We are a municipal sewer utility. Our survey crews need a tethered, wheeled camera crawler with a powered cable reel, to inspect pipes between shafts. We buy by tender.

1. 300 sets a year for us and the utilities that share our framework; a middle-priced product.
2. Circular pipes from DN300 to DN600. The camera must sit within 25 mm of the pipe's axis in all of them; the crew sets its height at the surface, without tools.
3. Packed for carrying, the crawler is at most 650 mm long, 240 wide and 220 high.
4. Inspect 50 m from a shaft 3 m deep, at 20 m/min or more, and climb a 30 degree ramp.
5. The body bears 490 N from above, the rear recovery point a pull of 490 N, and the lifting point 170 N including jerks.
6. The camera looks square at the wall anywhere round the pipe, turns without end, and goes once round in 15 s. The driver also sees backward. The crawler carries its own light.
7. The crawler works under 3 m of dirty water with grit, to IP68. Lines are ventilated and gas-tested first. The reel stands under cover.
8. The reel lays the cable evenly, keeps pace with the crawler, shows distance within 1 %, has an emergency stop, and can be wound by hand if power fails.
9. Supply is 110 to 230 V from a 1 kW generator, by our IEC C13 leads. Pictures go by Wi-Fi to a 10 inch tablet standing on the reel.
10. Without its tablet, the reel fits a van bay 500 x 500 x 350 mm. The whole set weighs at most 35 kg.
11. Bearings and shaft seals are catalogue sizes, so that we can tender for spares.

The maker should be an ordinary equipment firm with machining, sheet metal and electrical assembly, and suppliers for castings, mouldings, extrusions, gears, springs, rubber, circuit boards, heat treatment and coatings.

# The design

**What the pipe fixes**

DN300 sets the wheels and DN600 the lift. I take tyres 152 mm across, with a crown and a cone that falls toward the outside. In DN300 they touch on the cone, at a radius of 63 mm and 104.5 mm from the middle, so the pipe's axis lies √(150² − 104.5²) − 63 = 45 mm above the axles. In DN600 they touch at the crown's edge, and the axis lies 211 mm above the axles. The camera therefore has to rise by some 170 mm.

I budget 9.8 kg for the crawler and calculate with 15 % more, 11.3 kg or 111 N. On 30 degrees that asks for 55 N. Fifty metres of tether at 68 g/m add 17 N at a friction of 0.5. The drive needs 72 N, plus something for silt.

**Drive**

Four motors would mean four controllers, and wheels on one side that fight each other. I use one 50 W brushless motor a side and steer by skidding. The motors are 97 mm long and the bay is 75 mm wide, so they can't lie across the hull. They lie lengthwise, side by side, and a 2:1 bevel pair turns each rear axle. With the 27:1 gearheads that makes 54:1. Each side gets 0.16 N m × 54 × 0.7 = 6 N m, and both together push 2 × 6 / 0.076 = 158 N. At 3,000 rpm the wheels turn at 55.6 rpm: 26.5 m/min on the crown, and still 22 on the cone in DN300.

The bevel mesh pushes with about 330 N. I don't hang that on a gearhead's shaft. Each pinion has its own shank in two 6802 bearings, and the keyed motor shaft only turns it.

A chain to the front axle would need a tensioner inside a sealed case. Seven spur gears of module 2 and 20 teeth need none: six steps of 40 mm give the 240 mm wheelbase, and five idlers make both wheels turn the same way. They are hobbed from C45, and the idlers run on hardened pins in greased catalogue bushes of 8 x 10 x 8 mm, lined with acetal. Bushes turned to our own sizes couldn't be tendered for as spares.

The axles are 316 stainless, in a 6001 and a 6002 bearing. If two wheels carry body and load, each bears 300 N. In DN300 the wall pushes at 44 degrees, so 290 N also act inward, 63 mm below the axle. At the start of the wheel key that makes 290 × 63 − 300 × 21.3 = 11,900 N mm on about 130 mm³, or 91 MPa. Two 20 x 30 x 5 lip seals, packed with grease, run on a hardened and ground sleeve, so grit wears a small ring and not the axle.

**A dry hull**

At 300 a year a casting could pay for its pattern, but pores would leak into a room that must hold pressure. Welded sheet would warp at the bearing seats. I mill the hull from 6061 billet, 308 x 114 x 72 mm, with a gear case open to each flank and the bay open below. Flat laser-cut covers close them on O-rings. Hull and head are filled to 0.5 bar. Three metres of water press with 0.3 bar, so a small leak blows outward, and a pressure sensor in each warns of it.

**Lift and lowering**

The crew sets the height at the surface, so a lift motor would only add a seal. A single arm would tip the camera by up to 60 degrees. A parallelogram with 200 mm links keeps it level and lifts it by 200 × sin 60° = 173 mm. One folded channel of 1.9 mm 304 makes the upper arm, and two cranked links lie below it. Bushes as short as 1.9 mm would be our own size again, and these pivots move only when the crew sets the height, so arm, links and stays turn straight on hardened shoulder screws, with grease. Two stays push a slider along the arm, which two thumb screws clamp. For 20 N at the head the slider must hold 94 N near the folded end. Screws turned to 0.3 N m by finger press with about 300 N each, which gives some 180 N over two faces at a friction of 0.15.

The bail is 5 mm rod. If its legs give no side support, 85 N × 50 mm = 4.25 N m bends its peak: 346 MPa. Soft 304 would yield, so it is hard-drawn 301.

**The turning head**

The fork turns on a hollow spindle in two 6804 bearings, round a twelve-way slip ring, so roll has no end. Tilt reaches 95 degrees each way. Both use a 12 mm gearmotor giving 0.2 N m at 16 rpm through 20:64 teeth: 0.55 N m after losses, and 12 s for a turn. I estimate that seals and unbalance take about 0.3 N m. A knock would strip such a small gearbox, so each last gear slips at 0.7 N m. For roll, a wave spring presses with 470 N/mm × 0.45 mm = 210 N, and 2 × 0.15 × 210 × 0.011 m gives 0.7.

Four 7 W lamps stand round the spindle and two of 3 W beside the lens. A thermistor dims them from 55 °C. The rear camera looks out of the deck's tower, behind the lift at any height.

**Sixty metres of copper**

At its peak the crawler draws 293 W at 24 V, or 12.2 A. Through the tether's 1.15 ohm that would lose 14 V. I send 48 V instead: 8.3 A leave 38.5 V, and a converter that accepts 36 V makes the 24 V in the hull. With the copper at 60 °C only 36.3 V are left, so the drive board must limit the peak before the converter drops out. Video shares the tether through power-line modems. An orange lead runs from the deck to the head between the links, and the head's leads plug into two small boards.

**Reel**

Two 4.76 mm aluminium plates, laser cut, stand 271 mm apart on sawn bars. The drum's core is 152.4 mm across and takes the 60 m in four layers. A 60 W gearmotor with a brake drives it by an HTD belt: 0.19 × 19 × 3 × 0.8 = 8.66 N m, and 26 m/min on the first layer. A second belt turns a self-reversing screw, 10.5 mm × 36/54 = 7 mm a turn, which is the tether's thickness. A 44 mm wheel counts 138.2 mm a turn, and a roller and a sheave keep the tether straight through it. The stop button opens two relays in series and drops the brake. For winding by hand, one hand holds the brake's lever and the other turns an 80 mm crank.

**Building and mending**

Pins, axles and gears go into the flanks first, then the side covers. Motors and pinions enter from beneath as one group, pushed against a lug that sets the bevel mesh. Deck, lift, head and wheels follow, then the filling and a leak test. An axle seal is changed after one M8 nut, wheel, key and sleeve. The head's clutches are set against a torque gauge, which is a bench job.

**Check against the brief**

- Camera on the axis: met, looking ahead. It is 18 mm high in DN300, and reaches 236 mm above the axles where DN600 needs 211. Facing the wall, the lens swings out 25 mm, to 43 in DN300; whether that counts has to be asked of the utility.
- Crawler size: met, 569 x 215 x 199 mm with bail stowed and camera at its worst tilt.
- Distance: met. Three turns, 1.5 m, stay on the drum, which leaves 58.5 m for the 53.
- Speed: met, 22 m/min at worst.
- Ramp: force met, 158 N for 72; grip missed on slime, and to be tested on clean pipe. With the full tether it needs a friction of about 0.54 in DN300 and 0.72 in DN600. Slime won't give that. For slimy lines the set has four more wheels, with a carbide-tipped screw stud in each block and rib of the tyre, 72 a wheel, where it bears on the pipe. Before release their grip has to be measured on slimed pipe, and they may scratch plastic linings.
- Loads: axles met at the key, 91 MPa of soft 316's 205, but not at their 6.4 mm thread neck. There the nut's 10 N m makes 10 / (0.2 × 0.008 × 32) = 195 MPa before torsion, so they need strain-hardened bar of 450. The deck's 3 mm roof is met, 490 × 61 / 4 / 90 = 83 MPa of 276. So is the bail if its 301 yields at 515 or more, as the bend raises 346 MPa to some 425. The M6 tow eye sees 490 / 20 = 24.5 MPa of 210.
- View: met, endless roll, 95 degrees of tilt, 12 s a turn, with a rear camera and eight lamps.
- IP68 at 3 m: to be tested.
- Reel's pace: met up to 26.3 m/min on the first layer. On its crown the crawler could do 26.5, so its controller is set to stop at 26.2. Emergency stop: met on the level; on a slope it needs the drive brakes below, as it cuts the crawler's power too. Even laying: to be tested, as a pitch of 7 mm leaves no gap between the turns of a 7 mm tether; if they climb, the screw needs a smaller pulley. Distance within 1 %: to be tested; 0.1 mm worn off the wheel's diameter costs 0.2 %, and slip is unknown. Hand winding: to be tested, as it also turns the motor.
- Supply: met; the reel's supply is limited to 500 W output, about 550 W of the generator's 1,000, and its C14 inlet takes the leads. Pictures on the tablet: to be tested, as the front camera's cross two slip rings.
- Reel size: met, 417 x 442 x 300 mm with the crank stowed.
- Mass: the budget was 26.1 kg. The parts come to an estimated 30 and the four studded wheels to 2.5 more, which makes 32.5, so 25 % over budget. That it stays within 35 isn't shown, as motor brakes and a longer hull come on top and have to be added up.
- Spares: met, as ball bearings, shaft seals and the idlers' bushes are all catalogue sizes.
- Price: not costed; it has to be worked out for 300 sets before release.

The crawler has no brake, so without power on a slope the reel's brake must hold it; after a climb away from the reel it can't, as the tether trails below, and 11 kg could roll back onto someone in the shaft. Before the crawler is released or tried on a slope, each drive motor must get a spring-applied brake and the hull the length for it, as only 12 mm are free behind the motors. On slime the trailing tether's 33 N can also pull back, with up to 33 × sin 30° = 17 N, so each brake has to hold (55 + 17) × 0.076 / (2 × 54) = 0.051 N m. Where the length comes from has still to be worked out, as the folded head's filling valve hangs 8 mm ahead of the nose. Braked wheels still slide on slime, so nobody may be in the shaft while the crawler is on a slope above it. The model has neither these brakes nor the length for them, and it shows the wheels without studs.

Some weak spots stay open. On the bail the crawler hangs nose up, and a second line has to level it, which the crews haven't yet been asked about. The power box has an open fan, so rain must stay off. Nothing here is explosion-protected.

design.py (build123d, millimetres) builds the pieces and their assembly, and ends with product, the parts list, where each made piece names the folder of its shop programs. Its other words: bodies: what moves as one, the first standing still; joins: how the copies of a body hold; joints: a tree, each at 0 in the pose drawn; stops: copies that meet at the end of a range; loops: pins that close a linkage; couples: gears, screws, belts and cables; rolls: how it runs on the floor; cables: drawn only; order: each copy with the way it comes from, and how far; show: about six seconds of the product at work; along: threaded on before the wire is fixed; carries: the load of its use; yearly: how many are made in a year; spec: the ratings, loads, sizes and flows of such a product; drives: what moves each axis; tools: tool points with their payload. Part 1 of 5:

FILE: design.py
import functools
import math

from build123d import *


# ---------------------------------------------------------------- standard sizes
PITCH = {1.6: 0.35, 2: 0.4, 2.5: 0.45, 3: 0.5, 4: 0.7, 5: 0.8, 6: 1.0, 8: 1.25}
TAP_DRILL = {1.6: 1.25, 2: 1.6, 2.5: 2.05, 3: 2.5, 4: 3.3, 5: 4.2, 6: 5.0, 8: 6.8}
CLEAR = {1.6: 1.8, 2: 2.4, 2.5: 2.9, 3: 3.4, 4: 4.5, 5: 5.5, 6: 6.6}
CLINCH_HOLE = {3: 4.2, 4: 5.4, 6: 8.7}
BEARINGS = {"6001": (12, 28, 8), "6002": (15, 32, 9), "6004": (20, 42, 12), "6800": (10, 19, 5), "6802": (15, 24, 5), "6804": (20, 32, 7), "688": (8, 16, 5)}  # all sealed, 2RS
CORD, GROOVE_W, GROOVE_DEPTH = 1.5, 2.0, 1.15  # O-ring cord and its face groove
BEARING_FIT, SMALL_FIT = 0.02, 0.01  # outer rings are pressed in: N7; the smaller figure is for 688 and 6800 bearings
SLIP = 0.01  # of each bearing one ring is pressed, and the other slides on or in with this play
PIN_FIT, DOWEL_FIT = 0.03, 0.02  # holes for m6 pins of 8, and of 3 and 2.5, are reamed this much under size
PLATE_DOWEL = 2.5  # two locate each motor plate, and so set the centre distance of its gears
DOWEL_PLAY, DOWEL_SLIDE = 0.02, 0.4  # a plate goes on one dowel by a reamed hole, and on the other by a milled slot that points at the first and is so much longer than wide
ROTOR_SEAT = 8.1  # the rotor of a slip ring, 8 across, is bedded in silicone, which takes up the run-out: all round in the drum; in three beads in the head, whose rooms share one filling of air
LEAD = 0.4  # lead-in of bores and shaft ends
SEAL_LEAD = 1.2  # length of the 18 degree lead-in that passes a seal
RING_SEAT = SEAL_LEAD + GROOVE_W  # depth of the seat of an O-ring in a sleeve's mouth, lead-in included
EDGE = 0.6  # bevel on the edges of head and spokes
EDGE_BREAK = 0.3  # taken off the square edges that a hand meets
T06, T15, T19, T23, T30, T48 = 0.61, 1.52, 1.9, 2.28, 3.04, 4.76  # stock sheet
PCB = 1.6

# ---------------------------------------------------------------- hull: origin between the axles, at their height
AXLE_X, AXLE_Z = 120, 76
HULL_REAR, HULL_FRONT, HULL_Y, HULL_Z = -156, 152, 57, 36
NOSE_CHAMFER, TAIL_CHAMFER = 11, 4
NOSE_X, NOSE_Y, NOSE_TOP, NOSE_STEP = 144, 44, 24, 36
BELLY_Z, SKID_Y = -29, 50
BAY = (-144.5, 132, -37.5, 37.5, 10)  # x, x, y, y, corner radius
BOARD_ROOF, MOTOR_ROOF, BEVEL_ROOF, VAULT_ROOF = 13, 19.5, 24.5, 31
ROOF_FROM, MOTOR_ROOF_TO, VAULT_FROM, VAULT_TO = -140.5, 37, -76, 26
BELLY_SEAL, BELLY_EDGE = 3, 11.5  # beyond the bay
BELLY_SCREWS = [(x, y) for x in range(-138, 128, 53) for y in (-45, 45)] + [(x, y) for x in (-152, 139.5) for y in (-16, 16)]
GEAR_CASE = (-143.5, 143.5, -23.5, 23.5, 23.5)
GEAR_FLOOR, CASE_SEAL = 48, 2.5
SIDE_SCREWS = [(x, z) for x in (-90, -30, 30, 90) for z in (-31.5, 31.5)] + [(x, z) for x in (-146, 146) for z in (-20, 20)]
SIDE_DOWEL, SIDE_DOWELS = 3, [(-AXLE_X, 31.5), (AXLE_X, 31.5)]
WIRE_WINDOW = (-76, -16, -22, 22, 7)
DECK_SEAL = (-145, -5, -36, 36, 12)
DECK_SCREWS = [(x, y) for x in (-144, -99, -54, -9) for y in (-46, 46)]
TAIL_SOCKET, TOW_EYE, TEST_PORT = (0, -4), (0, 25), (22, -4)  # y, z

# ---------------------------------------------------------------- wheel drives, all
MODULE, TEETH, GEAR_W = 2, 20, 8
GEAR_Y, GEAR_HUB, GEAR_BORE = 48.5, 1, 12.02
IDLER_X = [-AXLE_X + k * MODULE * TEETH for k in range(1, 6)]
PIN_D, PIN_L, BUSH_D, BUSH_L, IDLER_HUB = 8, 18, 10, 8, 0.3
INNER_BEARING_Y, COLLAR_Y, OUTER_BEARING_Y, SLEEVE_Y, HUB_Y, WASHER_Y, AXLE_END = 39.5, 59, 61, 70, 82, 94.5, 107.5
AXLE_FLOAT = 0.3  # behind the hull's bearing; the one in the housing locates the axle
SLEEVE_D, SLEEVE_BORE, SLEEVE_L = 20, 15.02, HUB_Y - SLEEVE_Y
SLEEVE_ENTRY, SLEEVE_LEAD, SLEEVE_GROOVE = 18, 1.8, 4.5  # its lead-in to ISO 6194; where the groove for its O-ring starts, between the two lips
SEAL_D, SEAL_W, SEAL_Y, SEAL_GAP = 30, 5, 71, 0.3  # two seals back to back, packed with grease
AXLE_NECK = WASHER_Y - 0.5
BEVEL_Y, CLIP_T = 25, 1.1
COVER_Y = HULL_Y + T30
HOUSING_D, HOUSING_PILOT, HOUSING_CIRCLE, HOUSING_L = 56, 35, 42, 21.5
HOUSING_SEAL = 51
BEVEL_MODULE, BEVEL_TEETH, BEVEL_PINION, BEVEL_FACE = 1.5, 30, 15, 8
# each pinion stands on its own shank in two 6802 bearings, which take the mesh's 330 N (610 N at the peak); the gearhead only turns it
PINION_TOE, PINION_SHOULDER, PINION_BORE, PINION_BORE_L = 14.8, 25, 8.05, 15.5  # the first two from the cones' apex
PINION_SHANK, PINION_BEARING_D, PINION_BEARING_W = BEARINGS["6802"]
PINION_LAND, PINION_FLOAT, PINION_BLOCK_L, PINION_BLOCK_Y, PINION_BLOCK_LOW = 7, 0.1, 20, 37, -15
PINION_BEARINGS = (PINION_SHOULDER, PINION_SHOULDER + PINION_BEARING_W + PINION_LAND + PINION_FLOAT)
PINION_CLIP, PINION_END = PINION_BEARINGS[1] + PINION_BEARING_W, PINION_SHOULDER + PINION_BLOCK_L - 0.5
PINION_BLOCK_X, PINION_BLOCK_SCREWS = PINION_SHOULDER - AXLE_X, [(8, y) for y in (-33.5, 0, 33.5)]
MESH_STOP = (PINION_BLOCK_X - 8, PINION_BLOCK_X, -10, 10, 2)  # the block is pushed against this lug in the bay's roof, which sets the mesh
BRACKET_T, BRACKET_SCREWS, BRACKET_DOWELS = 5, [(-31, 19), (0, -11.5), (31, 19)], [(-18, 19), (18, 19)]
MOTOR_X, MOTOR_Y, MOTOR_D, MOTOR_L, MOTOR_CIRCLE, MOTOR_SPIGOT = PINION_BLOCK_X + PINION_BLOCK_L + BRACKET_T, 18.5, 36, 97, 28, 22
KEY, KEY_FLOOR, KEY_RISE = 4, 3.5, 1.8
GEAR_KEY, BEVEL_KEY, WHEEL_KEY = (53.2, 10), (32, 10), (88.2, 10)  # middle along the axle, length
PINION_KEY, PINION_KEY_W, PINION_KEY_FLOOR = (13, 12), 2, 2.8  # DIN 6885 on the gearhead's 8 mm shaft

# ---------------------------------------------------------------- wheels: z from the inner face
WHEEL_Y, WHEEL_W = 75, 31
TYRE_R, TREAD, LUGS, CROWN_W, SHOULDER_R = 76, 3, 36, 11, 62
RIM_INNER_R, RIM_OUTER_R, RIM_LAND = 64, 49, 3
SPOKES, SPOKE_W, SPOKE_SLOT, SPOKE_R = 5, 14.5, 7.5, (17, 37.4)
SPOKE_BACK, SPOKE_FACE, HUB_D = 18, 27, 28
REAR_TURN, FRONT_TURN = 62, 44

# ---------------------------------------------------------------- deck and boards: z from the hull's top
FLANGE_REAR, FLANGE_FRONT, FLANGE_Y, FLANGE_T, FLANGE_CHAMFER = -152, 4, 52, 5, 10
DECK_Y, TOWER_REAR, TOWER_FRONT, TOWER_TOP, STEP_FRONT, STEP_TOP = 35, -145, -64, 50.5, -6, 21
DECK_EDGE, DECK_WALL = 1, 3
GLAND_X, GLAND_Z = -69, 40
TOWER_ROOM, STEP_ROOM = (-140, -75, -31, 31, 6.5), (-90, -12, -22, 22, 6.5)
DRIVE_BOARD, DRIVE_HOLES, DRIVE_BOARD_X = (88, 68), (78, 58), 83
LAMP_BOARD, LAMP_HOLES, LAMP_BOARD_X = (56, 56), (46, 46), -110
EAR_T, POST_L = 1.5, 15
# the rear camera and its two lamps look out of the tower's back, behind the lift at whatever height that stands
REAR_CAMERA_Z, REAR_CAMERA_D, REAR_CAMERA_DEPTH, REAR_LAMP_Y, LED_NOTCH = 37.5, 14, 22, 21, 2.4
TAIL_WALL, TAIL_WALL_Z, TONGUE_L, TONGUE_Y = 10, 28.5, 25, 10  # above the lamp board the back wall is thicker, with a tongue round the camera
TAIL_PLATE, TAIL_SCREWS = (-30, 30, -11.5, 11.5, 4), [(y, z) for y in (-12, 12) for z in (-6, 6)]

# ---------------------------------------------------------------- lift and bail: x, z above the floor
LIFT, LIFT_LOW, LIFT_HIGH = 50, 0, 60
LINK_L, LINK_W, LINK_CRANK, LINK_KNEE = 200, 16, 16, 18
ARM_FOOT, LINK_FOOT = (-70, 156), (-22, 126)
STAY_L, STAY_W = 120, 15
STAY_Y, ARM_Y, LINK_Y = 35.3, 37.9, 40.7  # inner faces
WEB_FROM, WEB_TO, WEB_TOP = 60, 178, 11
JOGGLE_AT, JOGGLE_ANGLE = 44, 15
SLOT_FROM = 93
THUMB_Y, THUMB_BACK, SLIDER_BACK = 22, 12, 19
THUMB_NECK, KNOB = 1.6, (16, 11, 16)
PIVOT_D, PIVOT_HOLE, PIVOT_THREAD = 6, 6.1, 6
SPACER_BORE, SPACER_EDGE = 6.2, 0.3
BAIL_PIVOT, BAIL = (59, 121), 36.7
BAIL_D, BAIL_Y, BAIL_L, BAIL_PEAK, BAIL_BEND, BAIL_EYE, BAIL_FLAT = 5, 50, 288, 29, 10, 6, 16
BAIL_HOLE = 4.2
LUG_T, LUG_FOOT, LUG_SCREW, LUG_R = 10, 10, 12.5, 6.5

# ---------------------------------------------------------------- lamp carrier: origin on the roll axis, in the lamp plate's face
HEAD_X, HEAD_Z = 112, 292
CARRIER_Y, CARRIER_Z, CARRIER_L, PLATE_T = 31, 33, 34, 16
LAMP_Y, LAMP_Z, POD_R = 27.5, 45, 15.5
LAMPS = [(sy * LAMP_Y, sz * LAMP_Z) for sy in (-1, 1) for sz in (-1, 1)]
BEZEL_THREAD, BEZEL_PITCH, BEZEL_DEPTH, GLASS_T, POD_WELL, POD_DEPTH = 26, 1, 4.5, 2, 19, 11.5
POD_WIRE_SLOPE, POD_WIRE_DEPTH, POD_WIRE_L = 35, 9.5, 29
BULGE_R, BULGE_Y, BULGE_TOP, WAIST_Y, WAIST_Z = 9, 30, 44, 26, 27
BACK_L, BACK_BOTTOM, CHIN_L, CHIN_BEVEL = 29, -11.5, 10, 4
BACK_FLANGE_L, BACK_FLANGE_PROUD, RIDGE_R = 4.5, 0.5, 7
HEAD_VALVE, HEAD_VALVE_H, HEAD_VALVE_DEPTH = (-27, -14.5, -CARRIER_Z), 9, 8
ROLL_ROOM, ROLL_FLOOR, CARRIER_SEAL = (-19.5, 19.5, -27, 36, 5), -22.5, 2.2
BACK_SCREWS = [(y, z) for z in (6, -28.5) for y in (-26.5, 26.5)]
ROLL_BEARINGS = (-5.5, -15.5)  # front faces
ROLL_PLATE_SCREWS, ROLL_PLATE_DOWELS = [(-8, 31.5), (8, 31.5)], [(-13, 31.5), (13, 31.5)]
HEAD_GLAND_Z, GLAND_ROOM = -21, 24  # the room is for a slotted 14 mm socket
HEAD_MOTOR_SCREWS = -4.5, 4.5  # the two M1.6 in the face of a 12 mm gearmotor
HEAD_MOTOR_L, WIRE_ROOM, MOTOR_ROOM, MOTOR_FLOOR = 34, 4, (-8.5, 8.5, 14.5, 26.5, 4), -35.5
HUMP, HUMP_L = (-11, 11, 11.5, 29.5, 5), 38.5  # at the back, round the roll motor
BOARD_ROOM, BOARD_FLOOR, BOARD_RELIEF = (-18.5, 18.5, -6, 35, 4), -21, 1
HEAD_BOARD, HEAD_BOARD_Z, HEAD_HOLES = (36, 20), 4.5, [(-14.8, 6.8), (14.8, 6.8)]
FINE, PINION_TEETH, TILT_IDLER_TEETH, HEAD_GEAR_TEETH = 0.5, 20, 48, 64
PINION_HUB, PINION_W, ROLL_TEETH_W, TILT_IDLER_W = 4.2, 2.8, 3.2, 2.9
ROLL_MOTOR_Z = FINE * (PINION_TEETH + HEAD_GEAR_TEETH) / 2
# The roll gear slips at 0.7 N m: a wave spring of 470 N/mm presses it with 210 N between the bearing's inner ring and a keyed plate.
# A nut M18 x 0.5 takes up the stack, 0.5 either way, and is set against a torque gauge: 70 degrees of it lie between 0.55 and 0.7 N m
ROLL_GEAR_W, ROLL_WEB, ROLL_HUB, ROLL_SEAT, ROLL_PITCH, ROLL_FLAT, CLUTCH_D = 4.1, 2, 23, 18, 0.5, 8.2, 27
WAVE_FREE, WAVE_FITTED = 1.55, 1.1
CLUTCH_X = ROLL_FLOOR - ROLL_WEB
NUT_X, NUT_D, NUT_LEAF, NUT_SLIT, NUT_PINS = CLUTCH_X - T15 - WAVE_FITTED, 29, 2, 0.5, [(-4, -11), (-4, 11)]
NUT_T = 2 * NUT_LEAF + NUT_SLIT
ROLL_END, ROLL_THREAD_TO, ROLL_FLAT_TO, ROLL_SHOULDER, ROLL_SOCKET = -31.7, -25.8, CLUTCH_X + 0.4, ROLL_FLOOR + 0.3, -15
HOME_R, HOME_ANGLE = 11.7, 60
NECK, SPINDLE_FLANGE_D, SPINDLE_FLANGE_T, SPINDLE_CIRCLE = 8, 42, 3, 33
# two seals back to back, packed with grease: the outer one faces the water, the inner one holds the head's 0.5 bar
ROLL_TRACK, ROLL_SEAL_D, ROLL_SEAL_W, ROLL_SEAL_X, ROLL_BOSS = 25, 35, 4, -4, 4.5
ROLL_SLEEVE_BORE, ROLL_SLEEVE_L, ROLL_SLEEVE_ENTRY, ROLL_SLEEVE_LEAD = 20.02, NECK - SPINDLE_FLANGE_T - ROLL_BEARINGS[0], 22.5, 2.2  # its lead-in to ISO 6194

# ---------------------------------------------------------------- fork and camera: origin on the tilt axis
TILT_X = 85  # ahead of the lamp plate
FORK_BACK, FORK_FRONT, FORK_Y, FORK_Z, FORK_R = NECK - TILT_X, 29, 30, 28, 9
GAP_X, GAP_Y = -36, 21.5
CHEEK_T, CHEEK_BEVEL = 6, 5.5
CHEEK_SCREWS = [(x, z) for x in (-70, -26.5, 17) for z in (-24, 24)]
CHEEK_ROOM, CHEEK_DEPTH, CHEEK_SEAL, CHEEK_RECESS = (-68, 17.5, -17.5, 17.5, 8), 4.1, 2.2, (17, 5)
TILT_IDLER_X = -FINE * (HEAD_GEAR_TEETH + TILT_IDLER_TEETH) / 2
TILT_MOTOR_X = TILT_IDLER_X - FINE * (TILT_IDLER_TEETH + PINION_TEETH) / 2
TILT_MOTOR_Y, TILT_GEAR_Y, TILT_GEAR_W, TILT_PLATE_SCREW = 23.7, 31, 2.7, 12
TILT_PLATE_DOWELS, WIRE_FLOOR = [(-5, -TILT_PLATE_SCREW), (5, TILT_PLATE_SCREW)], 14
TILT_PLATE_SEATS = [(y, -x) for x, y in TILT_PLATE_DOWELS]  # the same places on the plate
FORK_ROOM, FORK_WELL, FORK_LEDGE_Y = (-66, GAP_X - 3, -17.5, 17.5, 4), (-66, GAP_X - 3, -10.5, 10.5, 6.5), -20  # the fork board bridges the well of the tilt motor
FORK_BOARD, FORK_BOARD_X, FORK_HOLES = (20, 34), -49.5, [(0, -14), (0, 14)]
TILT_HOME_AT, TILT_HOME_POCKET, TILT_MAGNET_DEPTH = (-13, 10), (7, 7.5), 2.5
TRUNNION_D, TRUNNION_SEAT, TRUNNION_THREAD, TRUNNION_PITCH, TRUNNION_BORE, TRUNNION_FLARE = 10, 10.02, 6, 0.75, 3.2, 1.2
TRUNNION_END, TRUNNION_NECK, TRUNNION_SHOULDER, TRUNNION_RING = 12.3, 16.9, 18.5, (8.2, 0.75)
TRUNNION_GROOVE, COLLAR_D, COLLAR_FROM, WIRE_COLLAR_T, COLLAR_FLAT = 22.2, 12.5, FORK_Y + 0.05, 1.2, 5
# The tilt gear slips at 0.7 N m: two nested disc springs press its web with 310 N between the trunnion's collar and a keyed plate.
# They work on the flat of their curve, and a screw sets them: 80 degrees of it lie between 0.55 and 0.7 N m
TILT_SEAT, TILT_FLAT, TILT_WEB, TILT_CLUTCH_D, TILT_COLLAR_FROM = 8, 3.25, 0.9, 20, FORK_Y + 0.3
DISC_T, DISC_FREE, DISC_SQUEEZE = 0.4, 0.9, 0.38
DISC_Y = TILT_GEAR_Y + TILT_WEB + T06
TILT_FLAT_FROM, TILT_END, TILT_SCREW_Y = TILT_GEAR_Y + TILT_WEB - 0.1, DISC_Y + 0.2, DISC_Y + DISC_FREE + DISC_T - DISC_SQUEEZE
TILT_SCREW_HEAD, TILT_SCREW_PILOT, TILT_SCREW_NECK, TILT_SCREW_L = (14, 1.1), 0.5, 1.6, 6.5
CAPSULE_BACK, CAPSULE_FRONT, CAPSULE_Y, CAPSULE_Z = -18, 28, 21, 22
EYE_Z, EYE_R, FACE_R, FACE_T = 21, 7.5, 13.5, 3
FACE_SCREWS = [(y, z) for y in (-5.5, 5.5) for z in (-11.5, 11.5)]
WINDOW_D, EYE_GLASS_D, EYE_WELL = 20, 12, 6
GLASS_SEAT, GLASS_GROOVE = GLASS_T + 0.15, GLASS_T + 1.2  # depths of a glass's seat and of its O-ring's groove: the glass lies on the ring, clear of the metal
CAMERA_ROOM, CAMERA_WALL, CAMERA_X, CAMERA_BOARD, CAMERA_SCREWS = 33, 12, 10, 22, [(-9, -9), (9, 9)]
LID_T, LID_SPIGOT, LID_SEAT, LID_SEAL, EYE_WIRE_L = 4, 1.5, 2, 37, 17
LID_SCREWS = [(y, z) for y in (-17, 17) for z in (-18, 18)]
LEAD_GROOVE_W, LEAD_GROOVE_DEPTH = 4.8, 1.2  # the capsule's three leads lie in it while it is lowered into the fork

# ---------------------------------------------------------------- reel: x along the plates, y across from the near one
REEL_AT, REEL_TURN = (440, 146), 72.5
PLATE_L, PLATE_H, SPAN = 417, 300, 271
FAR_Y = T48 + SPAN
OUTSIDE = FAR_Y + T48  # outer face of the far plate
NOTCH_TOP, NOTCH_BOTTOM, NOTCH_Z, NOTCH_DEPTH = 213, 69, 142, 72
BELT_NOTCH_DEPTH = 32
PLATE_EYES, PLATE_EYE_D = [(41, 246), (102, 241)], 35
HAND_SLOT = (156, 258, 246, 275, 14.5)
BAR_W, BAR_T, TOP_BAR_T, BAR_SCREWS = 44.45, 15.875, 12.7, 28.5
BARS = [(72, 290), (301, 290), (80, 29), (318, 29)]
SHELF_FROM, SHELF_TO, SHELF_LIP, SHELF_SCREW_Z = 13, 360, 17, 290
SHELF_TABS = [(18, 46, 29), (98, 275, 185), (327, 355, 343.5)]  # from, to, screw
SHELF_SLOTS, SHELF_SLOT = [k * 60 for k in range(-2, 3)], (7.5, 11.5)
DRUM_X, DRUM_Z, FLANGE_D, DRUM_Y, CORE_L = 177, 138, 236, 50, 202
CORE_D, CORE_WALL, TIE_CIRCLE = 152.4, 2.1, 143
ANCHOR_AT, ANCHOR_REACH = (0, -52), 10  # the clamp of the tether
STUB_HUB, STUB_ENTRY, STUB_FLAT = 30, 30, 10  # the tether enters the near stub in its jacket, by a gland on a flat that reaches so far each way
DRUM_FAR = DRUM_Y + 2 * T30 + CORE_L
FLANGE_WINDOW, WINDOW_ANGLE, DRUM_TURN = (82, 101), 38, 18
STUB_D, STUB_T, STUB_PILOT, STUB_CIRCLE, STUB_SHOULDER = 56, 5, 30, 42, 24
BLOCK_D, BLOCK_PILOT, BLOCK_CIRCLE, BLOCK_L, BLOCK_SPIGOT = 68, 46, 58, 12, 3
DRUM_FLOAT = 1.5  # the far bearing locates the drum, and the near stub slides in its own
TETHER_D = 7
WINCH_AT, WINCH_SLOTS, WINCH_SLIDE, WINCH_CIRCLE = (348.7, 77), 52, 2, 42  # at the centre distance of a 570 belt
WINCH_TEETH, WIND_TEETH = (20, 60), (36, 54)  # HTD 5M and HTD 3M
WINCH_KEY, WINCH_HUB, WIND_HUB = (20.5, 25), (23, -9.5, 0), (17, -14, 0)  # the key bears 41 MPa at the brake's 7.7 N m; hubs: diameter, from, to
WINCH_BELT_Y, WIND_BELT_Y, PULLEY_END = OUTSIDE + 17, OUTSIDE + 35.5, OUTSIDE + 43
GUARD = [(122, 108), (192, 38), (392, 38), (378, 284), (338, 284), (122, 172)]
GUARD_POSTS, GUARD_POST_L, GUARD_GAP = [(182, 68), (131, 168), (366, 125), (366, 208)], 50, 3.5
RODS, ROD_D = [(307.5, 265), (307.5, 239)], 9.525
WIND_AT, WIND_LEAD, WIND_FLOAT = (345, 250.7), 10.5, 0.3  # at the centre distance of a 540 belt
WIND_SCREWS = [(-12, 9), (12, 23)]  # of the bearing block on the near plate, from the lead screw
CARRIAGE_Y, CARRIAGE_W, CARRIAGE_TOP, WIND_TRAVEL = 154, 32, 24.5, 94
COUNTER_AT, SHEAVE_AT, COUNTER_D, CARRIAGE_GAP = (322, 180), (376, 180), 44, 14
ROLLER_D, ROLLER_TYRE, PINCH, ENTRY_X = 8, 16, 1, 302  # the pinch roller's tyre is squeezed on the tether
NIP_Z = COUNTER_AT[1] + (COUNTER_D + TETHER_D) / 2  # entry roller and sheave hold the tether straight at this height, whichever way it comes and goes
ROLLERS = [(x, NIP_Z + (TETHER_D + ROLLER_TYRE) / 2 - squeeze) for x, squeeze in ((COUNTER_AT[0], PINCH), (ENTRY_X, 0))]
WINCH_D, WINCH_L, BRAKE_LEVER_AT = 52, 150, (45, -135)  # angle and place along the motor
CRANK_R, CRANK_T, GRIP_L, GRIP_AT, CRANK_LEAN = 80, 6.35, 100, (77, 187), 10  # stowed on the far plate
CRANK_Y, CRANK_PAD = OUTSIDE + GUARD_POST_L + 5, 2  # where it sits on the drum's stub for winding by hand; the pad that it is stowed on
BOX_X, BOX_Z, BOX_L, BOX_H, BOX_DEPTH, BOX_LIP = 202, 123.5, 302, 221, 49.5, 18
LIP_SCREWS = [(x, z) for x in (-126, 0, 126) for z in (-102, 102)]
LID_POSTS = [(x, z) for x in (-142, 142) for z in (-58, 58)]  # the brake's punch can't pass lips on the short walls, so posts carry these screws
BOX_SCREWS = [(-122, -62), (-122, 84), (134, -6), (100, 84)]
EARTH_AT, LID_EARTH_AT = (-115, -45), (-105, -8)
PANEL_Y, STOP_Z, INLET_Z, FAN_Z, POWER_X, POWER_HOLE = -24.5, 35.5, -24, -81.5, -115, 19.2
VENTS = [-88 + 8 * k for k in range(8)]
AERIAL_Z = 20
SUPPLY_AT, SUPPLY_EARS = (12, -52), 212
REEL_BOARD, REEL_HOLES, REEL_BOARD_AT = (100, 80), (90, 70), (76, 32)
ROUTER_AT, ROUTER_EARS = (-40, 72), 84
TABLET_W, TABLET_H, TABLET_T, TABLET_LEAN, TABLET_AT, TABLET_TURN = 243, 167, 9, 6, (150, 141), -66

X, Y, Z = Vector(1, 0, 0), Vector(0, 1, 0), Vector(0, 0, 1)
CUT = Mode.SUBTRACT


# ================================================================ helpers
def polar(r, angle):
    return r * math.cos(math.radians(angle)), r * math.sin(math.radians(angle))


def circle_of(d, count=4, start=45):
    return [polar(d / 2, start + k * 360 / count) for k in range(count)]


def corners(w, h):
    return [(sx * w / 2, sy * h / 2) for sx in (-1, 1) for sy in (-1, 1)]


def at(point, way=Z, x=None):
    """A place whose z axis points along way."""
    return Location(Plane(point, x_dir=x or (Y if abs(Vector(way).X) > 0.99 else X), z_dir=way))


def side(y):
    """A sketch plane with x and z as its axes; it faces -y."""
    return Plane.XZ.offset(-y)


def front(x):
    """A sketch plane with y and z as its axes; it faces +x."""
    return Plane.YZ.offset(x)


def shape(*points):
    """A closed outline; a third number rounds that corner."""
    face = Face(Wire.make_polygon([p[:2] for p in points]))
    for p in points:
        if len(p) > 2:
            face = face.fillet_2d(p[2], [face.vertices().sort_by_distance(p[:2])[0]])
    return face if face.normal_at().Z > 0 else -face


def panel(sizes, grow=0):
    """A rounded rectangle (from, to, from, to, radius), grown all round."""
    u0, u1, v0, v1, r = sizes
    w, h, r = u1 - u0 + 2 * grow, v1 - v0 + 2 * grow, r + grow
    with BuildSketch() as s:
        with Locations(((u0 + u1) / 2, (v0 + v1) / 2)):
            if 2 * r >= min(w, h) - 1e-6:
                SlotOverall(max(w, h), min(w, h), rotation=0 if w > h else 90)
            else:
                RectangleRounded(w, h, r)
    return s.sketch.face()


def groove(sizes, grow=0):
    return Face(panel(sizes, grow + GROOVE_W / 2).outer_wire(), [panel(sizes, grow - GROOVE_W / 2).outer_wire()])


def disc(d):
    return Face(Wire.make_circle(d / 2))


def section(*points):
    """Half of a turned piece: (radius, z) all round."""
    return Plane.XZ * shape(*points)


def steps(*rows, lead=LEAD):
    """The outside of a shaft from rows (diameter, from, to), each outer corner chamfered."""
    points = []
    for k, (d, z0, z1) in enumerate(rows):
        low = lead * (k == 0 or rows[k - 1][0] < d)
        high = lead * (k == len(rows) - 1 or rows[k + 1][0] < d)
        points += [(d / 2 - low, z0), (d / 2, z0 + low)] if low else [(d / 2, z0)]
        points += [(d / 2, z1 - high), (d / 2 - high, z1)] if high else [(d / 2, z1)]
    return points


def bores(*rows, lead=LEAD):
    """The inside of a turned piece from rows (diameter, from, to), listed downward, its mouths chamfered."""
    points = [(d / 2, z) for d, z0, z1 in rows for z in (z0, z1)]
    (r0, z0), (r1, z1) = points[0], points[-1]
    return ([(r0 + lead, z0), (r0, z0 + lead), *points[1:-1], (r1, z1 - lead), (r1 + lead, z1)] if lead else points)[::-1]


def hole(*rows, point=False, lead=0):
    """A hole of rows (diameter, depth) below z = 0, flat or ending in the drill's point."""
    points, top = [(0, 0)], 0
    for d, depth in rows:
        points += [(d / 2 + lead, 0), (d / 2, -lead)] if lead and not top else [(d / 2, -top)]
        points.append((d / 2, -depth))
        top = depth
    return Solid.revolve(section(*points, (0, -top - 0.3 * d * point)), 360, Axis.Z)


def tapped(d, depth):
    return hole((d, depth), (TAP_DRILL[d], depth + 3 * PITCH[d]), point=True)


def countersunk(d, depth):
    return hole((CLEAR[d], depth), lead=(2.24 * d - CLEAR[d]) / 2 + 0.05)


def sink(tool, way, points):
    """Cuts that hole at each point of a face that looks along way."""
    add([at(p, way) * tool for p in points], mode=CUT)


def through(d, points, depth=30):
    sink(hole((d, depth + 1)), Z, [(x, y, depth) for x, y in points])


def involute(module, teeth, r, backlash):
    """Half the angle of a 20 degree tooth at radius r."""
    inv = lambda a: math.tan(a) - a
    base = module * teeth / 2 * math.cos(math.radians(20))
    return math.degrees((math.pi / 2 - backlash / module) / teeth + inv(math.radians(20)) - inv(math.acos(min(base / r, 1))))


def gear(module, teeth):
    """The outline of a spur gear, with a tooth on +x."""
    pitch, step = module * teeth / 2, 360 / teeth
    root, tip = pitch - 1.25 * module, pitch + module
    start = max(pitch * math.cos(math.radians(20)), root + 0.1 * module)
    flank = [(r, involute(module, teeth, r, backlash(module))) for r in (start, (start + tip) / 2, tip)]
    foot = flank[0][1]
    edges = []
    for k in range(teeth):
        spot = lambda r, a: polar(r, k * step + a)
        edges += [Edge.make_line(spot(root, -foot), spot(start, -flank[0][1])), Edge.make_three_point_arc(*(spot(r, -a) for r, a in flank)),
                  Edge.make_three_point_arc(spot(tip, -flank[2][1]), spot(tip, 0), spot(tip, flank[2][1])),
                  Edge.make_three_point_arc(*(spot(r, a) for r, a in flank[::-1])), Edge.make_line(spot(start, flank[0][1]), spot(root, foot)),
                  Edge.make_line(spot(root, foot), spot(root, step - foot))]
    return Face(Wire(edges))


def backlash(module):
    return 0.04 + 0.03 * module


def meshed(angle, teeth, next_teeth, line=0):
    """Where the next gear, which lies toward line, has a tooth."""
    return line + 180 - (angle - line) * teeth / next_teeth + 180 / next_teeth


def keyway(bore, width=KEY, rise=KEY_RISE):
    return shape((0, -width / 2), (bore / 2 + rise, -width / 2), (bore / 2 + rise, width / 2), (0, width / 2))


def keyseat(key, width=KEY, floor=KEY_FLOOR):
    middle, length = key
    return front(floor) * panel((-width / 2, width / 2, middle - length / 2, middle + length / 2, width / 2))


def dowel_hole(d, depth):
    return hole((d - DOWEL_FIT, depth), (d - 0.2, depth + 0.8), point=True)


def dowel_seats(d, points):
    """The hole and the slot by which a plate sits on two dowels."""
    first, second = map(Vector, points)
    with BuildSketch() as s:
        with Locations(first):
            Circle((d + DOWEL_PLAY) / 2)
        SlotCenterPoint(second, second + (first - second).normalized() * DOWEL_SLIDE / 2, d + DOWEL_PLAY)
    return s.sketch


def window_seal(glass_d):
    """Inner and outer diameter of the groove for the O-ring under a glass: the water presses the ring against the inner wall."""
    return glass_d - 3.5, glass_d + 0.2


def window_seat(glass_d, *well):
    """The hole for a glass on its O-ring, and the well behind it."""
    inner, outer = window_seal(glass_d)
    return hole((outer, GLASS_SEAT), *well) + Pos(0, 0, -GLASS_SEAT) * Solid.extrude(Face(Wire.make_circle(outer / 2), [Wire.make_circle(inner / 2)]), -Z * (GLASS_GROOVE - GLASS_SEAT))


def top_edges(part, axis, end=-1):
    """Round the outside of the last face along that axis."""
    return part.faces().sort_by(axis)[end].outer_wire().edges()


def flat_bore(d, flat):
    """A round hole with one flat, toward +x."""
    half = math.sqrt(d * d / 4 - flat * flat)
    return Face(Wire([Edge.make_three_point_arc((flat, half), (-d / 2, 0), (flat, -half)), Edge.make_line((flat, -half), (flat, half))]))


def slider_at(angle):
    """How far along the upper arm the stays hold the slider."""
    dx, dz = LINK_FOOT[0] - ARM_FOOT[0], LINK_FOOT[1] - ARM_FOOT[1]
    c, s = polar(1, angle)
    return dx * c + dz * s + math.sqrt(STAY_L ** 2 - (dz * c - dx * s) ** 2)


def raised(foot, length=LINK_L):
    dx, dz = polar(length, LIFT)
    return foot[0] + dx, foot[1] + dz


ARM_TOP, LINK_TOP, SLIDER_PIN = raised(ARM_FOOT), raised(LINK_FOOT), raised(ARM_FOOT, slider_at(LIFT))
HOME_AT = polar(HOME_R, HOME_ANGLE)


# ================================================================ hull
def hull_outline():
    n, t = NOSE_CHAMFER, TAIL_CHAMFER
    upper = [(HULL_FRONT, HULL_Z - n), (HULL_FRONT - n, HULL_Z), (HULL_REAR + t, HULL_Z), (HULL_REAR, HULL_Z - t)]
    return shape(*upper, *((x, -z) for x, z in upper[::-1]))


def make_hull():
    with BuildPart() as p:
        extrude(side(0) * hull_outline(), HULL_Y, both=True)
        reach = HULL_FRONT + 1 - NOSE_X
        extrude(shape((NOSE_X, -NOSE_Y, 8.5), (NOSE_X + reach, -NOSE_Y - reach), (NOSE_X + reach, NOSE_Y + reach), (NOSE_X, NOSE_Y, 8.5)), HULL_Z, both=True, mode=CUT)
        extrude(Plane.XY.offset(NOSE_TOP) * panel((NOSE_STEP, HULL_FRONT + 20, -NOSE_Y, NOSE_Y, 6.5)), HULL_Z, mode=CUT)
        # belly between two skids, with the bay for motors and boards
        extrude(Plane.XY.offset(BELLY_Z) * panel((HULL_REAR - 9, HULL_FRONT + 9, -SKID_Y, SKID_Y, 1)), -HULL_Z, mode=CUT)
        extrude(Plane.XY.offset(BELLY_Z) * panel(BAY), BOARD_ROOF - BELLY_Z, mode=CUT)
        extrude(Plane.XY.offset(BOARD_ROOF) * panel((ROOF_FROM, MOTOR_ROOF_TO, *BAY[2:])), MOTOR_ROOF - BOARD_ROOF, mode=CUT)
        extrude(Plane.XY.offset(MOTOR_ROOF) * (panel((ROOF_FROM, VAULT_TO, *BAY[2:])) - panel(MESH_STOP)), BEVEL_ROOF - MOTOR_ROOF, mode=CUT)
        extrude(Plane.XY.offset(BEVEL_ROOF) * panel((VAULT_FROM, VAULT_TO, *BAY[2:])), VAULT_ROOF - BEVEL_ROOF, mode=CUT)
        extrude(Plane.XY.offset(BELLY_Z) * groove(BAY, BELLY_SEAL), GROOVE_DEPTH, mode=CUT)
        sink(tapped(3, 6), -Z, [(x, y, BELLY_Z) for x, y in BELLY_SCREWS] + [(DRIVE_BOARD_X + x, y, BOARD_ROOF) for x, y in corners(*DRIVE_HOLES)])
        sink(tapped(4, 6.5), -Z, [(PINION_BLOCK_X + x, y, BEVEL_ROOF) for x, y in PINION_BLOCK_SCREWS])
        # seat of the deck
        extrude(Plane.XY.offset(HULL_Z) * panel(WIRE_WINDOW), VAULT_ROOF - HULL_Z, mode=CUT)
        extrude(Plane.XY.offset(HULL_Z) * groove(DECK_SEAL), -GROOVE_DEPTH, mode=CUT)
        sink(tapped(3, 6), Z, [(x, y, HULL_Z) for x, y in DECK_SCREWS] + [(LAMP_BOARD_X + x, y, HULL_Z) for x, y in corners(*LAMP_HOLES)])
        sink(tapped(4, 7.5), Z, [(BAIL_PIVOT[0] + x, y, NOSE_TOP) for x, y in corners(2 * LUG_SCREW, 2 * NOSE_Y - LUG_T)])
        # a gear case in each flank, with seats for 6001 bearings
        for s in (1, -1):
            extrude(side(s * HULL_Y) * panel(GEAR_CASE), s * (HULL_Y - GEAR_FLOOR), mode=CUT)
            extrude(side(s * HULL_Y) * groove(GEAR_CASE, CASE_SEAL), s * GROOVE_DEPTH, mode=CUT)
            sink(hole((28 + SLIP, GEAR_FLOOR - INNER_BEARING_Y + AXLE_FLOAT), (24, 12), lead=LEAD), s * Y, [(x, s * GEAR_FLOOR, 0) for x in (-AXLE_X, AXLE_X)])
            sink(hole((PIN_D - PIN_FIT, 12)), s * Y, [(x, s * GEAR_FLOOR, 0) for x in IDLER_X])
            sink(tapped(3, 6), s * Y, [(x, s * HULL_Y, z) for x, z in SIDE_SCREWS])
            sink(hole((SIDE_DOWEL - DOWEL_FIT, 7.5), (SIDE_DOWEL - 0.2, 8.5), point=True), s * Y, [(x, s * HULL_Y, -s * z) for x, z in SIDE_DOWELS])
        # tail: M16 x 1.5 for the tether's socket, M8 x 1 for the leak test valve, M6 for the tow eye
        sink(hole((16, 18)), -X, [(HULL_REAR, *TAIL_SOCKET)])
        sink(hole((8, 18)), -X, [(HULL_REAR, *TEST_PORT)])
        sink(tapped(6, 9.5), -X, [(HULL_REAR, *TOW_EYE)])
    return p.part


def make_side_cover():
    with BuildPart() as p:
        extrude(hull_outline(), T30)
        through(CLEAR[3], SIDE_SCREWS)
        extrude(dowel_seats(SIDE_DOWEL, SIDE_DOWELS), T30, mode=CUT)
        through(HOUSING_PILOT + 0.05, [(-AXLE_X, 0), (AXLE_X, 0)])
        sink(countersunk(3, T30), -Z, [(s * AXLE_X + x, y, 0) for s in (-1, 1) for x, y in circle_of(HOUSING_CIRCLE)])
    return p.part


def make_belly_cover():
    with BuildPart() as p:
        extrude(panel((BAY[0] - BELLY_EDGE, BAY[1] + BELLY_EDGE, BAY[2] - BELLY_EDGE, BAY[3] + BELLY_EDGE, 8)), T30)
        through(CLEAR[3], BELLY_SCREWS)
    return p.part


def tower_loft():
    """The upper part of the tower's room, set in from the lower so that the cutter's shank runs free."""
    ahead, wall, r = TOWER_ROOM[1] - 0.5, TOWER_ROOM[3] - 0.5, TOWER_ROOM[4]
    half = [(ahead, wall, r), (TOWER_REAR + TAIL_WALL, wall, r), (TOWER_REAR + TAIL_WALL, TONGUE_Y, r), (TOWER_REAR + TONGUE_L, TONGUE_Y, 3)]
    return shape(*half, *((x, -y, r) for x, y, r in half[::-1]))


def make_deck():
    with BuildPart() as p:
        c, t = FLANGE_CHAMFER, TAIL_CHAMFER
        half = [(FLANGE_FRONT, FLANGE_Y - c), (FLANGE_FRONT - c, FLANGE_Y), (FLANGE_REAR + t / 2, FLANGE_Y), (FLANGE_REAR, FLANGE_Y - t / 2)]
        extrude(shape(*half, *((x, -y) for x, y in half[::-1])), FLANGE_T)
        chamfer(p.edges().group_by(Axis.Z)[-1], DECK_EDGE)
        extrude(Plane.XY.offset(FLANGE_T) * panel((TOWER_REAR, STEP_FRONT, -DECK_Y, DECK_Y, 3)), STEP_TOP - FLANGE_T)
        extrude(Plane.XY.offset(STEP_TOP) * panel((TOWER_REAR, TOWER_FRONT, -DECK_Y, DECK_Y, 3)), TOWER_TOP - STEP_TOP)
        extrude(Plane.XY.offset(STEP_TOP) * panel((GLAND_X, STEP_FRONT, -22, 22, 6.5)), TOWER_TOP, mode=CUT)
        chamfer(p.edges().group_by(Axis.Z)[-1], DECK_EDGE)
        extrude(panel(TOWER_ROOM), TAIL_WALL_Z, mode=CUT)
        extrude(tower_loft(), TOWER_TOP - DECK_WALL, mode=CUT)
        extrude(panel(STEP_ROOM), STEP_TOP - DECK_WALL, mode=CUT)
        sink(countersunk(3, FLANGE_T), Z, [(x, y, FLANGE_T) for x, y in DECK_SCREWS])
        for s in (1, -1):
            sink(tapped(5, 7.3), s * Y, [(x, s * DECK_Y, z - AXLE_Z - HULL_Z) for x, z in (ARM_FOOT, LINK_FOOT)])
        sink(hole((12, 10)), X, [(GLAND_X, 0, GLAND_Z)])  # M12 x 1.5 for the gland
        # seats of the rear camera, its lamps and their glasses, with holes for the leads
        sink(window_seat(WINDOW_D, (REAR_CAMERA_D + 0.1, REAR_CAMERA_DEPTH), (4, TONGUE_L)), -X, [(TOWER_REAR, 0, REAR_CAMERA_Z)])
        sink(window_seat(EYE_GLASS_D, (7, EYE_WELL)), -X, [(TOWER_REAR, s * REAR_LAMP_Y, REAR_CAMERA_Z) for s in (-1, 1)])
        sink(hole((2, TAIL_WALL)), -X, [(TOWER_REAR, s * REAR_LAMP_Y, REAR_CAMERA_Z - LED_NOTCH) for s in (-1, 1)])
        sink(tapped(2.5, 4.5), -X, [(TOWER_REAR, y, REAR_CAMERA_Z + z) for y, z in TAIL_SCREWS])
    return p.part


def make_tail_plate():
    """Holds the glasses of the rear camera and its lamps on their O-rings."""
    with BuildPart() as p:
        extrude(panel(TAIL_PLATE), T23)
        sink(hole((15, T23), lead=1), Z, [(0, 0, T23)])
        sink(hole((8, T23), lead=1), Z, [(s * REAR_LAMP_Y, 0, T23) for s in (-1, 1)])
        through(CLEAR[2.5], TAIL_SCREWS)
    return p.part


# ================================================================ wheel drives
def make_bearing_housing():
    bearing_end, seal = SLEEVE_Y - COVER_Y, SEAL_Y - COVER_Y
    with BuildPart() as p:
        revolve(section(*steps((HOUSING_PILOT, -2.8, 0), (HOUSING_D, 0, 9), (38, 9, HOUSING_L)),
                        *bores((32 - BEARING_FIT, -2.8, bearing_end), (27, bearing_end, seal), (SEAL_D, seal, HOUSING_L))), Axis.Z)  # 6002 bearing, two 20 x 30 seals
        extrude(disc(HOUSING_SEAL + GROOVE_W) - disc(HOUSING_SEAL - GROOVE_W), GROOVE_DEPTH, mode=CUT)
        sink(tapped(3, 5.8), -Z, [(x, y, 0) for x, y in circle_of(HOUSING_CIRCLE)])
    return p.part


def make_seal_sleeve():
    """The hardened and plunge-ground track of both axle seals. The wheel nut, at 10 N m, clamps hub, sleeve and the bearing's inner ring against the axle's collar."""
    r, bore, ring = SLEEVE_D / 2, SLEEVE_BORE / 2, SLEEVE_BORE / 2 + GROOVE_DEPTH
    with BuildPart() as p:
        revolve(section((bore, 0), (SLEEVE_ENTRY / 2, 0), (r, SLEEVE_LEAD), (r, SLEEVE_L), (bore, SLEEVE_L)), Axis.Z)
        extrude(Plane.XY.offset(SLEEVE_GROOVE) * disc(2 * ring), GROOVE_W, mode=CUT)
    return p.part


def make_axle(driven):
    """z is the distance from the hull's middle. The rear axle runs on into the bay for its bevel gear."""
    inner = [(12, BEVEL_Y - 3.5, BEVEL_Y - CLIP_T - 0.05), (9, BEVEL_Y - CLIP_T - 0.05, BEVEL_Y)] if driven else []
    start, step, neck = BEVEL_Y if driven else INNER_BEARING_Y, HUB_Y - 0.3, AXLE_NECK
    with BuildPart() as p:
        outside = steps((12, start, COLLAR_Y), (SLEEVE_D, COLLAR_Y, OUTER_BEARING_Y), (15 - SLIP, OUTER_BEARING_Y, step), (11.98, step, neck), (6.4, neck, neck + 2), (8, neck + 2, AXLE_END))
        outside = [(r, step - SEAL_LEAD if z == step - LEAD else z) for r, z in outside]
        if driven:
            outside = [*steps(*inner)[:2], (6, inner[0][2]), (4.5, inner[0][2]), (4.5, BEVEL_Y), (6, BEVEL_Y), *outside[2:]]
        revolve(section((0, outside[0][1]), *outside, (0, AXLE_END)), Axis.Z)
        for key in (GEAR_KEY, WHEEL_KEY, BEVEL_KEY)[:2 + driven]:
            extrude(keyseat(key), 4, mode=CUT)
    return p.part


def make_rear_axle():
    return make_axle(True)


def make_front_axle():
    return make_axle(False)


def make_axle_gear():
    with BuildPart() as p:
        extrude(gear(MODULE, TEETH), GEAR_W)
        extrude(disc(17), -GEAR_HUB)
        extrude(disc(SLEEVE_D), COLLAR_Y - GEAR_Y)
        through(GEAR_BORE, [(0, 0)])
        extrude(keyway(12), COLLAR_Y - GEAR_Y, both=True, mode=CUT)
    return p.part


def make_idler_gear():
    """Its hub keeps the teeth off the walls of the gear case."""
    length = GEAR_W + 2 * IDLER_HUB
    with BuildPart() as p:
        extrude(gear(MODULE, TEETH), GEAR_W)
        extrude(Plane.XY.offset(-IDLER_HUB) * disc(17), length)
        sink(hole((BUSH_D, length), lead=LEAD), Z, [(0, 0, GEAR_W + IDLER_HUB)])
    return p.part

def make_idler_bush():
    """Its bore closes by 0.05 when it is pressed in."""
    with BuildPart() as p:
        revolve(section(*steps((BUSH_D + 0.06, 0, BUSH_L), lead=0.3), *bores((PIN_D + 0.1, 0, BUSH_L), lead=0.2)), Axis.Z)
    return p.part


def make_pinion_block():
    """x = 0 is the face toward the bevel gears."""
    axes = [(s * MOTOR_Y, 0) for s in (-1, 1)]
    with BuildPart() as p:
        extrude(front(0) * panel((-PINION_BLOCK_Y, PINION_BLOCK_Y, PINION_BLOCK_LOW, BEVEL_ROOF, 1)), PINION_BLOCK_L)
        sink(hole((PINION_BEARING_D + SLIP, PINION_BEARING_W), (21.5, PINION_BLOCK_L), lead=LEAD), -X, [(0, y, z) for y, z in axes])
        sink(hole((PINION_BEARING_D + SLIP, PINION_BLOCK_L - PINION_BEARING_W - PINION_LAND), lead=LEAD), X, [(PINION_BLOCK_L, y, z) for y, z in axes])
        sink(tapped(3, 5.8), X, [(PINION_BLOCK_L, y, z) for y, z in BRACKET_SCREWS])
        sink(dowel_hole(3, 5.5), X, [(PINION_BLOCK_L, y, z) for y, z in BRACKET_DOWELS])
        sink(hole((CLEAR[4], BEVEL_ROOF - PINION_BLOCK_LOW)), Z, [(x, y, BEVEL_ROOF) for x, y in PINION_BLOCK_SCREWS])
    return p.part


def make_pinion_spacer():  # between the inner rings
    return make_spacer(PINION_LAND + PINION_FLOAT, PINION_SHANK + 0.1, 17.4)


def make_motor_bracket():
    """x = 0 is the face that the gearheads bear on."""
    with BuildPart() as p:
        extrude(front(0) * panel((-PINION_BLOCK_Y, PINION_BLOCK_Y, PINION_BLOCK_LOW, BEVEL_ROOF - 0.5, 1)), -BRACKET_T)
        sink(hole((MOTOR_SPIGOT + 0.04, 2.3), (15, BRACKET_T), lead=LEAD), X, [(0, s * MOTOR_Y, 0) for s in (-1, 1)])
        sink(countersunk(3, BRACKET_T), -X, [(-BRACKET_T, s * MOTOR_Y + y, z) for s in (-1, 1) for y, z in circle_of(MOTOR_CIRCLE)])
        sink(hole((CLEAR[3], BRACKET_T)), X, [(0, y, z) for y, z in BRACKET_SCREWS])
        sink(hole((3.02, BRACKET_T)), X, [(0, y, z) for y, z in BRACKET_DOWELS])
    return p.part


# ================================================================ wheels
TYRE_SEAT = [(RIM_INNER_R, 0), (RIM_INNER_R, RIM_LAND), (RIM_OUTER_R, WHEEL_W - RIM_LAND), (RIM_OUTER_R, WHEEL_W)]
RIM_DISH = [(12, HUB_Y - WHEEL_Y), (HUB_D / 2, SPOKE_BACK, 3.2), (42, SPOKE_BACK, 3.2), (53, 0)]


def spoke_windows():
    inner, outer = SPOKE_R
    with BuildSketch() as s:
        Circle(outer)
        Circle(inner, mode=CUT)
        with PolarLocations(outer / 2 + 1, SPOKES):
            Rectangle(outer, SPOKE_W, mode=CUT)
        fillet([v for v in s.vertices() if math.hypot(v.X, v.Y) > outer - 1], 4)
        fillet([v for v in s.vertices() if math.hypot(v.X, v.Y) < inner + 0.1], 3.3)
        with PolarLocations((inner + outer) / 2, SPOKES):
            RectangleRounded(outer - inner - 1, SPOKE_SLOT, 3.3)
    return s.sketch


def make_rim():
    back, seat = HUB_Y - WHEEL_Y, WASHER_Y - WHEEL_Y
    with BuildPart() as p:
        revolve(section(*TYRE_SEAT, (42, WHEEL_W), (38.5, SPOKE_FACE), (11, SPOKE_FACE), (11, seat), (6, seat), (6, back + LEAD), (6 + LEAD, back),
                        *RIM_DISH), Axis.Z)
        extrude(Plane.XY.offset(SPOKE_BACK - 4) * spoke_windows(), WHEEL_W, mode=CUT)
        spokes = p.faces().filter_by(Plane.XY).filter_by_position(Axis.Z, SPOKE_FACE - 0.1, SPOKE_FACE + 0.1)[0]
        chamfer([edge for wire in spokes.inner_wires() if wire.center().length > SPOKE_FACE + 1 for edge in wire.edges()], EDGE)
        extrude(keyway(12), seat, mode=CUT)
    return p.part


def make_tyre():
    """Conical toward the outside, to bear on a pipe's wall: blocks on the crown, ribs between them on the cone."""
    core = TYRE_R - TREAD
    with BuildPart() as p:
        revolve(section((core - 2, 0), (core, 2), (core, CROWN_W), (SHOULDER_R - 3, WHEEL_W), *TYRE_SEAT[::-1]), Axis.Z)
        block = extrude(section((core - 3, 0), (TYRE_R - 3, 0), (TYRE_R, 3), (TYRE_R, CROWN_W), (core - 3, CROWN_W)), 4.4, both=True, mode=Mode.PRIVATE)
        rib = extrude(section((core - 3, CROWN_W), (TYRE_R - 0.5, CROWN_W), (SHOULDER_R + 1, WHEEL_W - 1.5), (SHOULDER_R - 4, WHEEL_W - 0.5)), 2.9, both=True, mode=Mode.PRIVATE)
        add([Rot(0, 0, (k + half) * 360 / LUGS - FRONT_TURN % 10) * lug for k in range(LUGS) for half, lug in ((0, block), (0.5, rib))])
    return p.part


# ================================================================ lift: x along each link from its foot
JOGGLE = ARM_Y - STAY_Y


def arm_leg_plan():
    """One leg of the upper arm seen from above: its foot is joggled in to the deck."""
    run, shift = JOGGLE / math.tan(math.radians(JOGGLE_ANGLE)), T19 * math.tan(math.radians(JOGGLE_ANGLE / 2))
    return shape((-LINK_W, STAY_Y), (JOGGLE_AT + shift / 2, STAY_Y, 2 * T19), (JOGGLE_AT + run + shift / 2, ARM_Y, T19), (LINK_L + LINK_W, ARM_Y),
                 (LINK_L + LINK_W, ARM_Y + T19), (JOGGLE_AT + run - shift / 2, ARM_Y + T19, 2 * T19), (JOGGLE_AT - shift / 2, STAY_Y + T19, T19), (-LINK_W, STAY_Y + T19))


ARM_HALF_W = WEB_TOP - 2 * T19  # the legs reach up to where the bend begins
ARM_SLOT = (SLOT_FROM - 3.1, slider_at(LIFT_LOW) + 3.1, -3.1, 3.1, 3.1)
STAY_LEAN = abs(math.sin(math.radians(LIFT_HIGH)) * (LINK_FOOT[0] - ARM_FOOT[0]) - math.cos(math.radians(LIFT_HIGH)) * (LINK_FOOT[1] - ARM_FOOT[1])) / STAY_L
LIFT_STOP = round(slider_at(LIFT_HIGH) - (STAY_W + 8.5) / 2 / STAY_LEAN - 0.1, 1)  # fully raised, the left stay meets the head of an M5 screw
THUMB_SLOT = (slider_at(LIFT_HIGH) - THUMB_BACK - 3.6, slider_at(LIFT_LOW) - THUMB_BACK + 3.6, THUMB_Y - 2.6, THUMB_Y + 2.6, 2.6)


def make_upper_arm():
    outer = ARM_Y + T19
    with BuildPart() as p:
        extrude(arm_leg_plan(), LINK_W, both=True)
        extrude(side(0) * panel((-ARM_HALF_W, LINK_L + ARM_HALF_W, -ARM_HALF_W, ARM_HALF_W, ARM_HALF_W)), -2 * outer, mode=Mode.INTERSECT)
        extrude(front(WEB_FROM) * shape((0, WEB_TOP), (outer, WEB_TOP, 2 * T19), (outer, ARM_HALF_W - 1), (ARM_Y, ARM_HALF_W - 1), (ARM_Y, WEB_TOP - T19, T19), (0, WEB_TOP - T19)), WEB_TO - WEB_FROM)
        extrude(side(0) * panel(ARM_SLOT), -2 * outer, mode=CUT)
        extrude(panel(THUMB_SLOT), 2 * WEB_TOP, mode=CUT)
        sink(hole((PIVOT_HOLE, 10)), Y, [(x, outer, 0) for x in (0, LINK_L)])
        mirror(about=Plane.XZ)
        sink(hole((5.1, 10)), Y, [(LIFT_STOP, outer, 0)])
    return p.part


def make_lower_link():
    with BuildPart() as p:
        with BuildSketch():
            with BuildLine() as middle:
                FilletPolyline((0, 0), (LINK_KNEE, LINK_CRANK), (LINK_L - LINK_KNEE, LINK_CRANK), (LINK_L, 0), radius=LINK_W / 2 + 3)
            make_face(middle.wire().offset_2d(LINK_W / 2).edges())
        extrude(amount=T30)
        through(PIVOT_HOLE, [(0, 0), (LINK_L, 0)])
    return p.part


def make_stay():
    with BuildPart() as p:
        extrude(panel((0, STAY_L, 0, 0, 0), STAY_W / 2), T23)
        through(PIVOT_HOLE, [(0, 0), (STAY_L, 0)])
    return p.part


def make_slider():
    with BuildPart() as p:
        extrude(Plane.XY.offset(-5) * panel((-SLIDER_BACK, 6, -DECK_Y, DECK_Y, 2)), WEB_TOP - T19 + 5 - 0.03)
        sink(hole((5, 20)), Z, [(-THUMB_BACK, s * THUMB_Y, WEB_TOP) for s in (-1, 1)])
        for s in (-1, 1):
            sink(tapped(5, 7.3), s * Y, [(0, s * DECK_Y, 0)])
    return p.part


def make_thumb_screw():
    with BuildPart() as p:
        revolve(section((0, -11), *steps((5, -11, -THUMB_NECK), (3.8, -THUMB_NECK, 0), (10, 0, KNOB[1]), KNOB), (0, KNOB[2])), Axis.Z)  # M5; the knob is knurled
    return p.part


def make_spacer(length, bore=SPACER_BORE, d=12):
    with BuildPart() as p:
        revolve(section(*steps((d, 0, length), lead=SPACER_EDGE), *bores((bore, 0, length), lead=0)), Axis.Z)
    return p.part


def make_foot_spacer():
    return make_spacer(2.8)


def make_arm_spacer():
    return make_spacer(6.7)


def make_link_spacer():
    return make_spacer(9.5)


def make_bail_spacer():
    return make_spacer(BAIL_Y - 0.2 * BAIL_D - NOSE_Y, BAIL_HOLE, 9)


def make_bail():
    """Of hard-drawn rod, as the crawler hangs on it. Along +x from its pivots; both ends are hammered flat."""
    flat_t, flat_w, round_again = 0.4 * BAIL_D, 1.96 * BAIL_D, BAIL_FLAT - BAIL_EYE + 1.2 * BAIL_D
    with BuildPart() as p:
        with BuildLine() as path:
            FilletPolyline((round_again, -BAIL_Y), (BAIL_L, -BAIL_Y), (BAIL_L + BAIL_PEAK, 0), (BAIL_L, BAIL_Y), (round_again, BAIL_Y), radius=BAIL_BEND)
        sweep(front(round_again) * Pos(-BAIL_Y, 0) * disc(BAIL_D), path.wire())
        flat = panel((-flat_t / 2, flat_t / 2, -flat_w / 2, flat_w / 2, flat_t / 2 - 0.05))
        rod = panel((-BAIL_D / 2, BAIL_D / 2, -BAIL_D / 2, BAIL_D / 2, BAIL_D / 2 - 0.05), -0.03)
        for y in (-BAIL_Y, BAIL_Y):
            extrude(front(-BAIL_EYE) * Pos(y, 0) * flat, BAIL_FLAT)
            loft([front(BAIL_FLAT - BAIL_EYE) * Pos(y, 0) * flat, front(round_again) * Pos(y, 0) * rod], ruled=True)
            sink(hole((BAIL_HOLE, 6)), Y, [(0, y + 3, 0)])
    return p.part
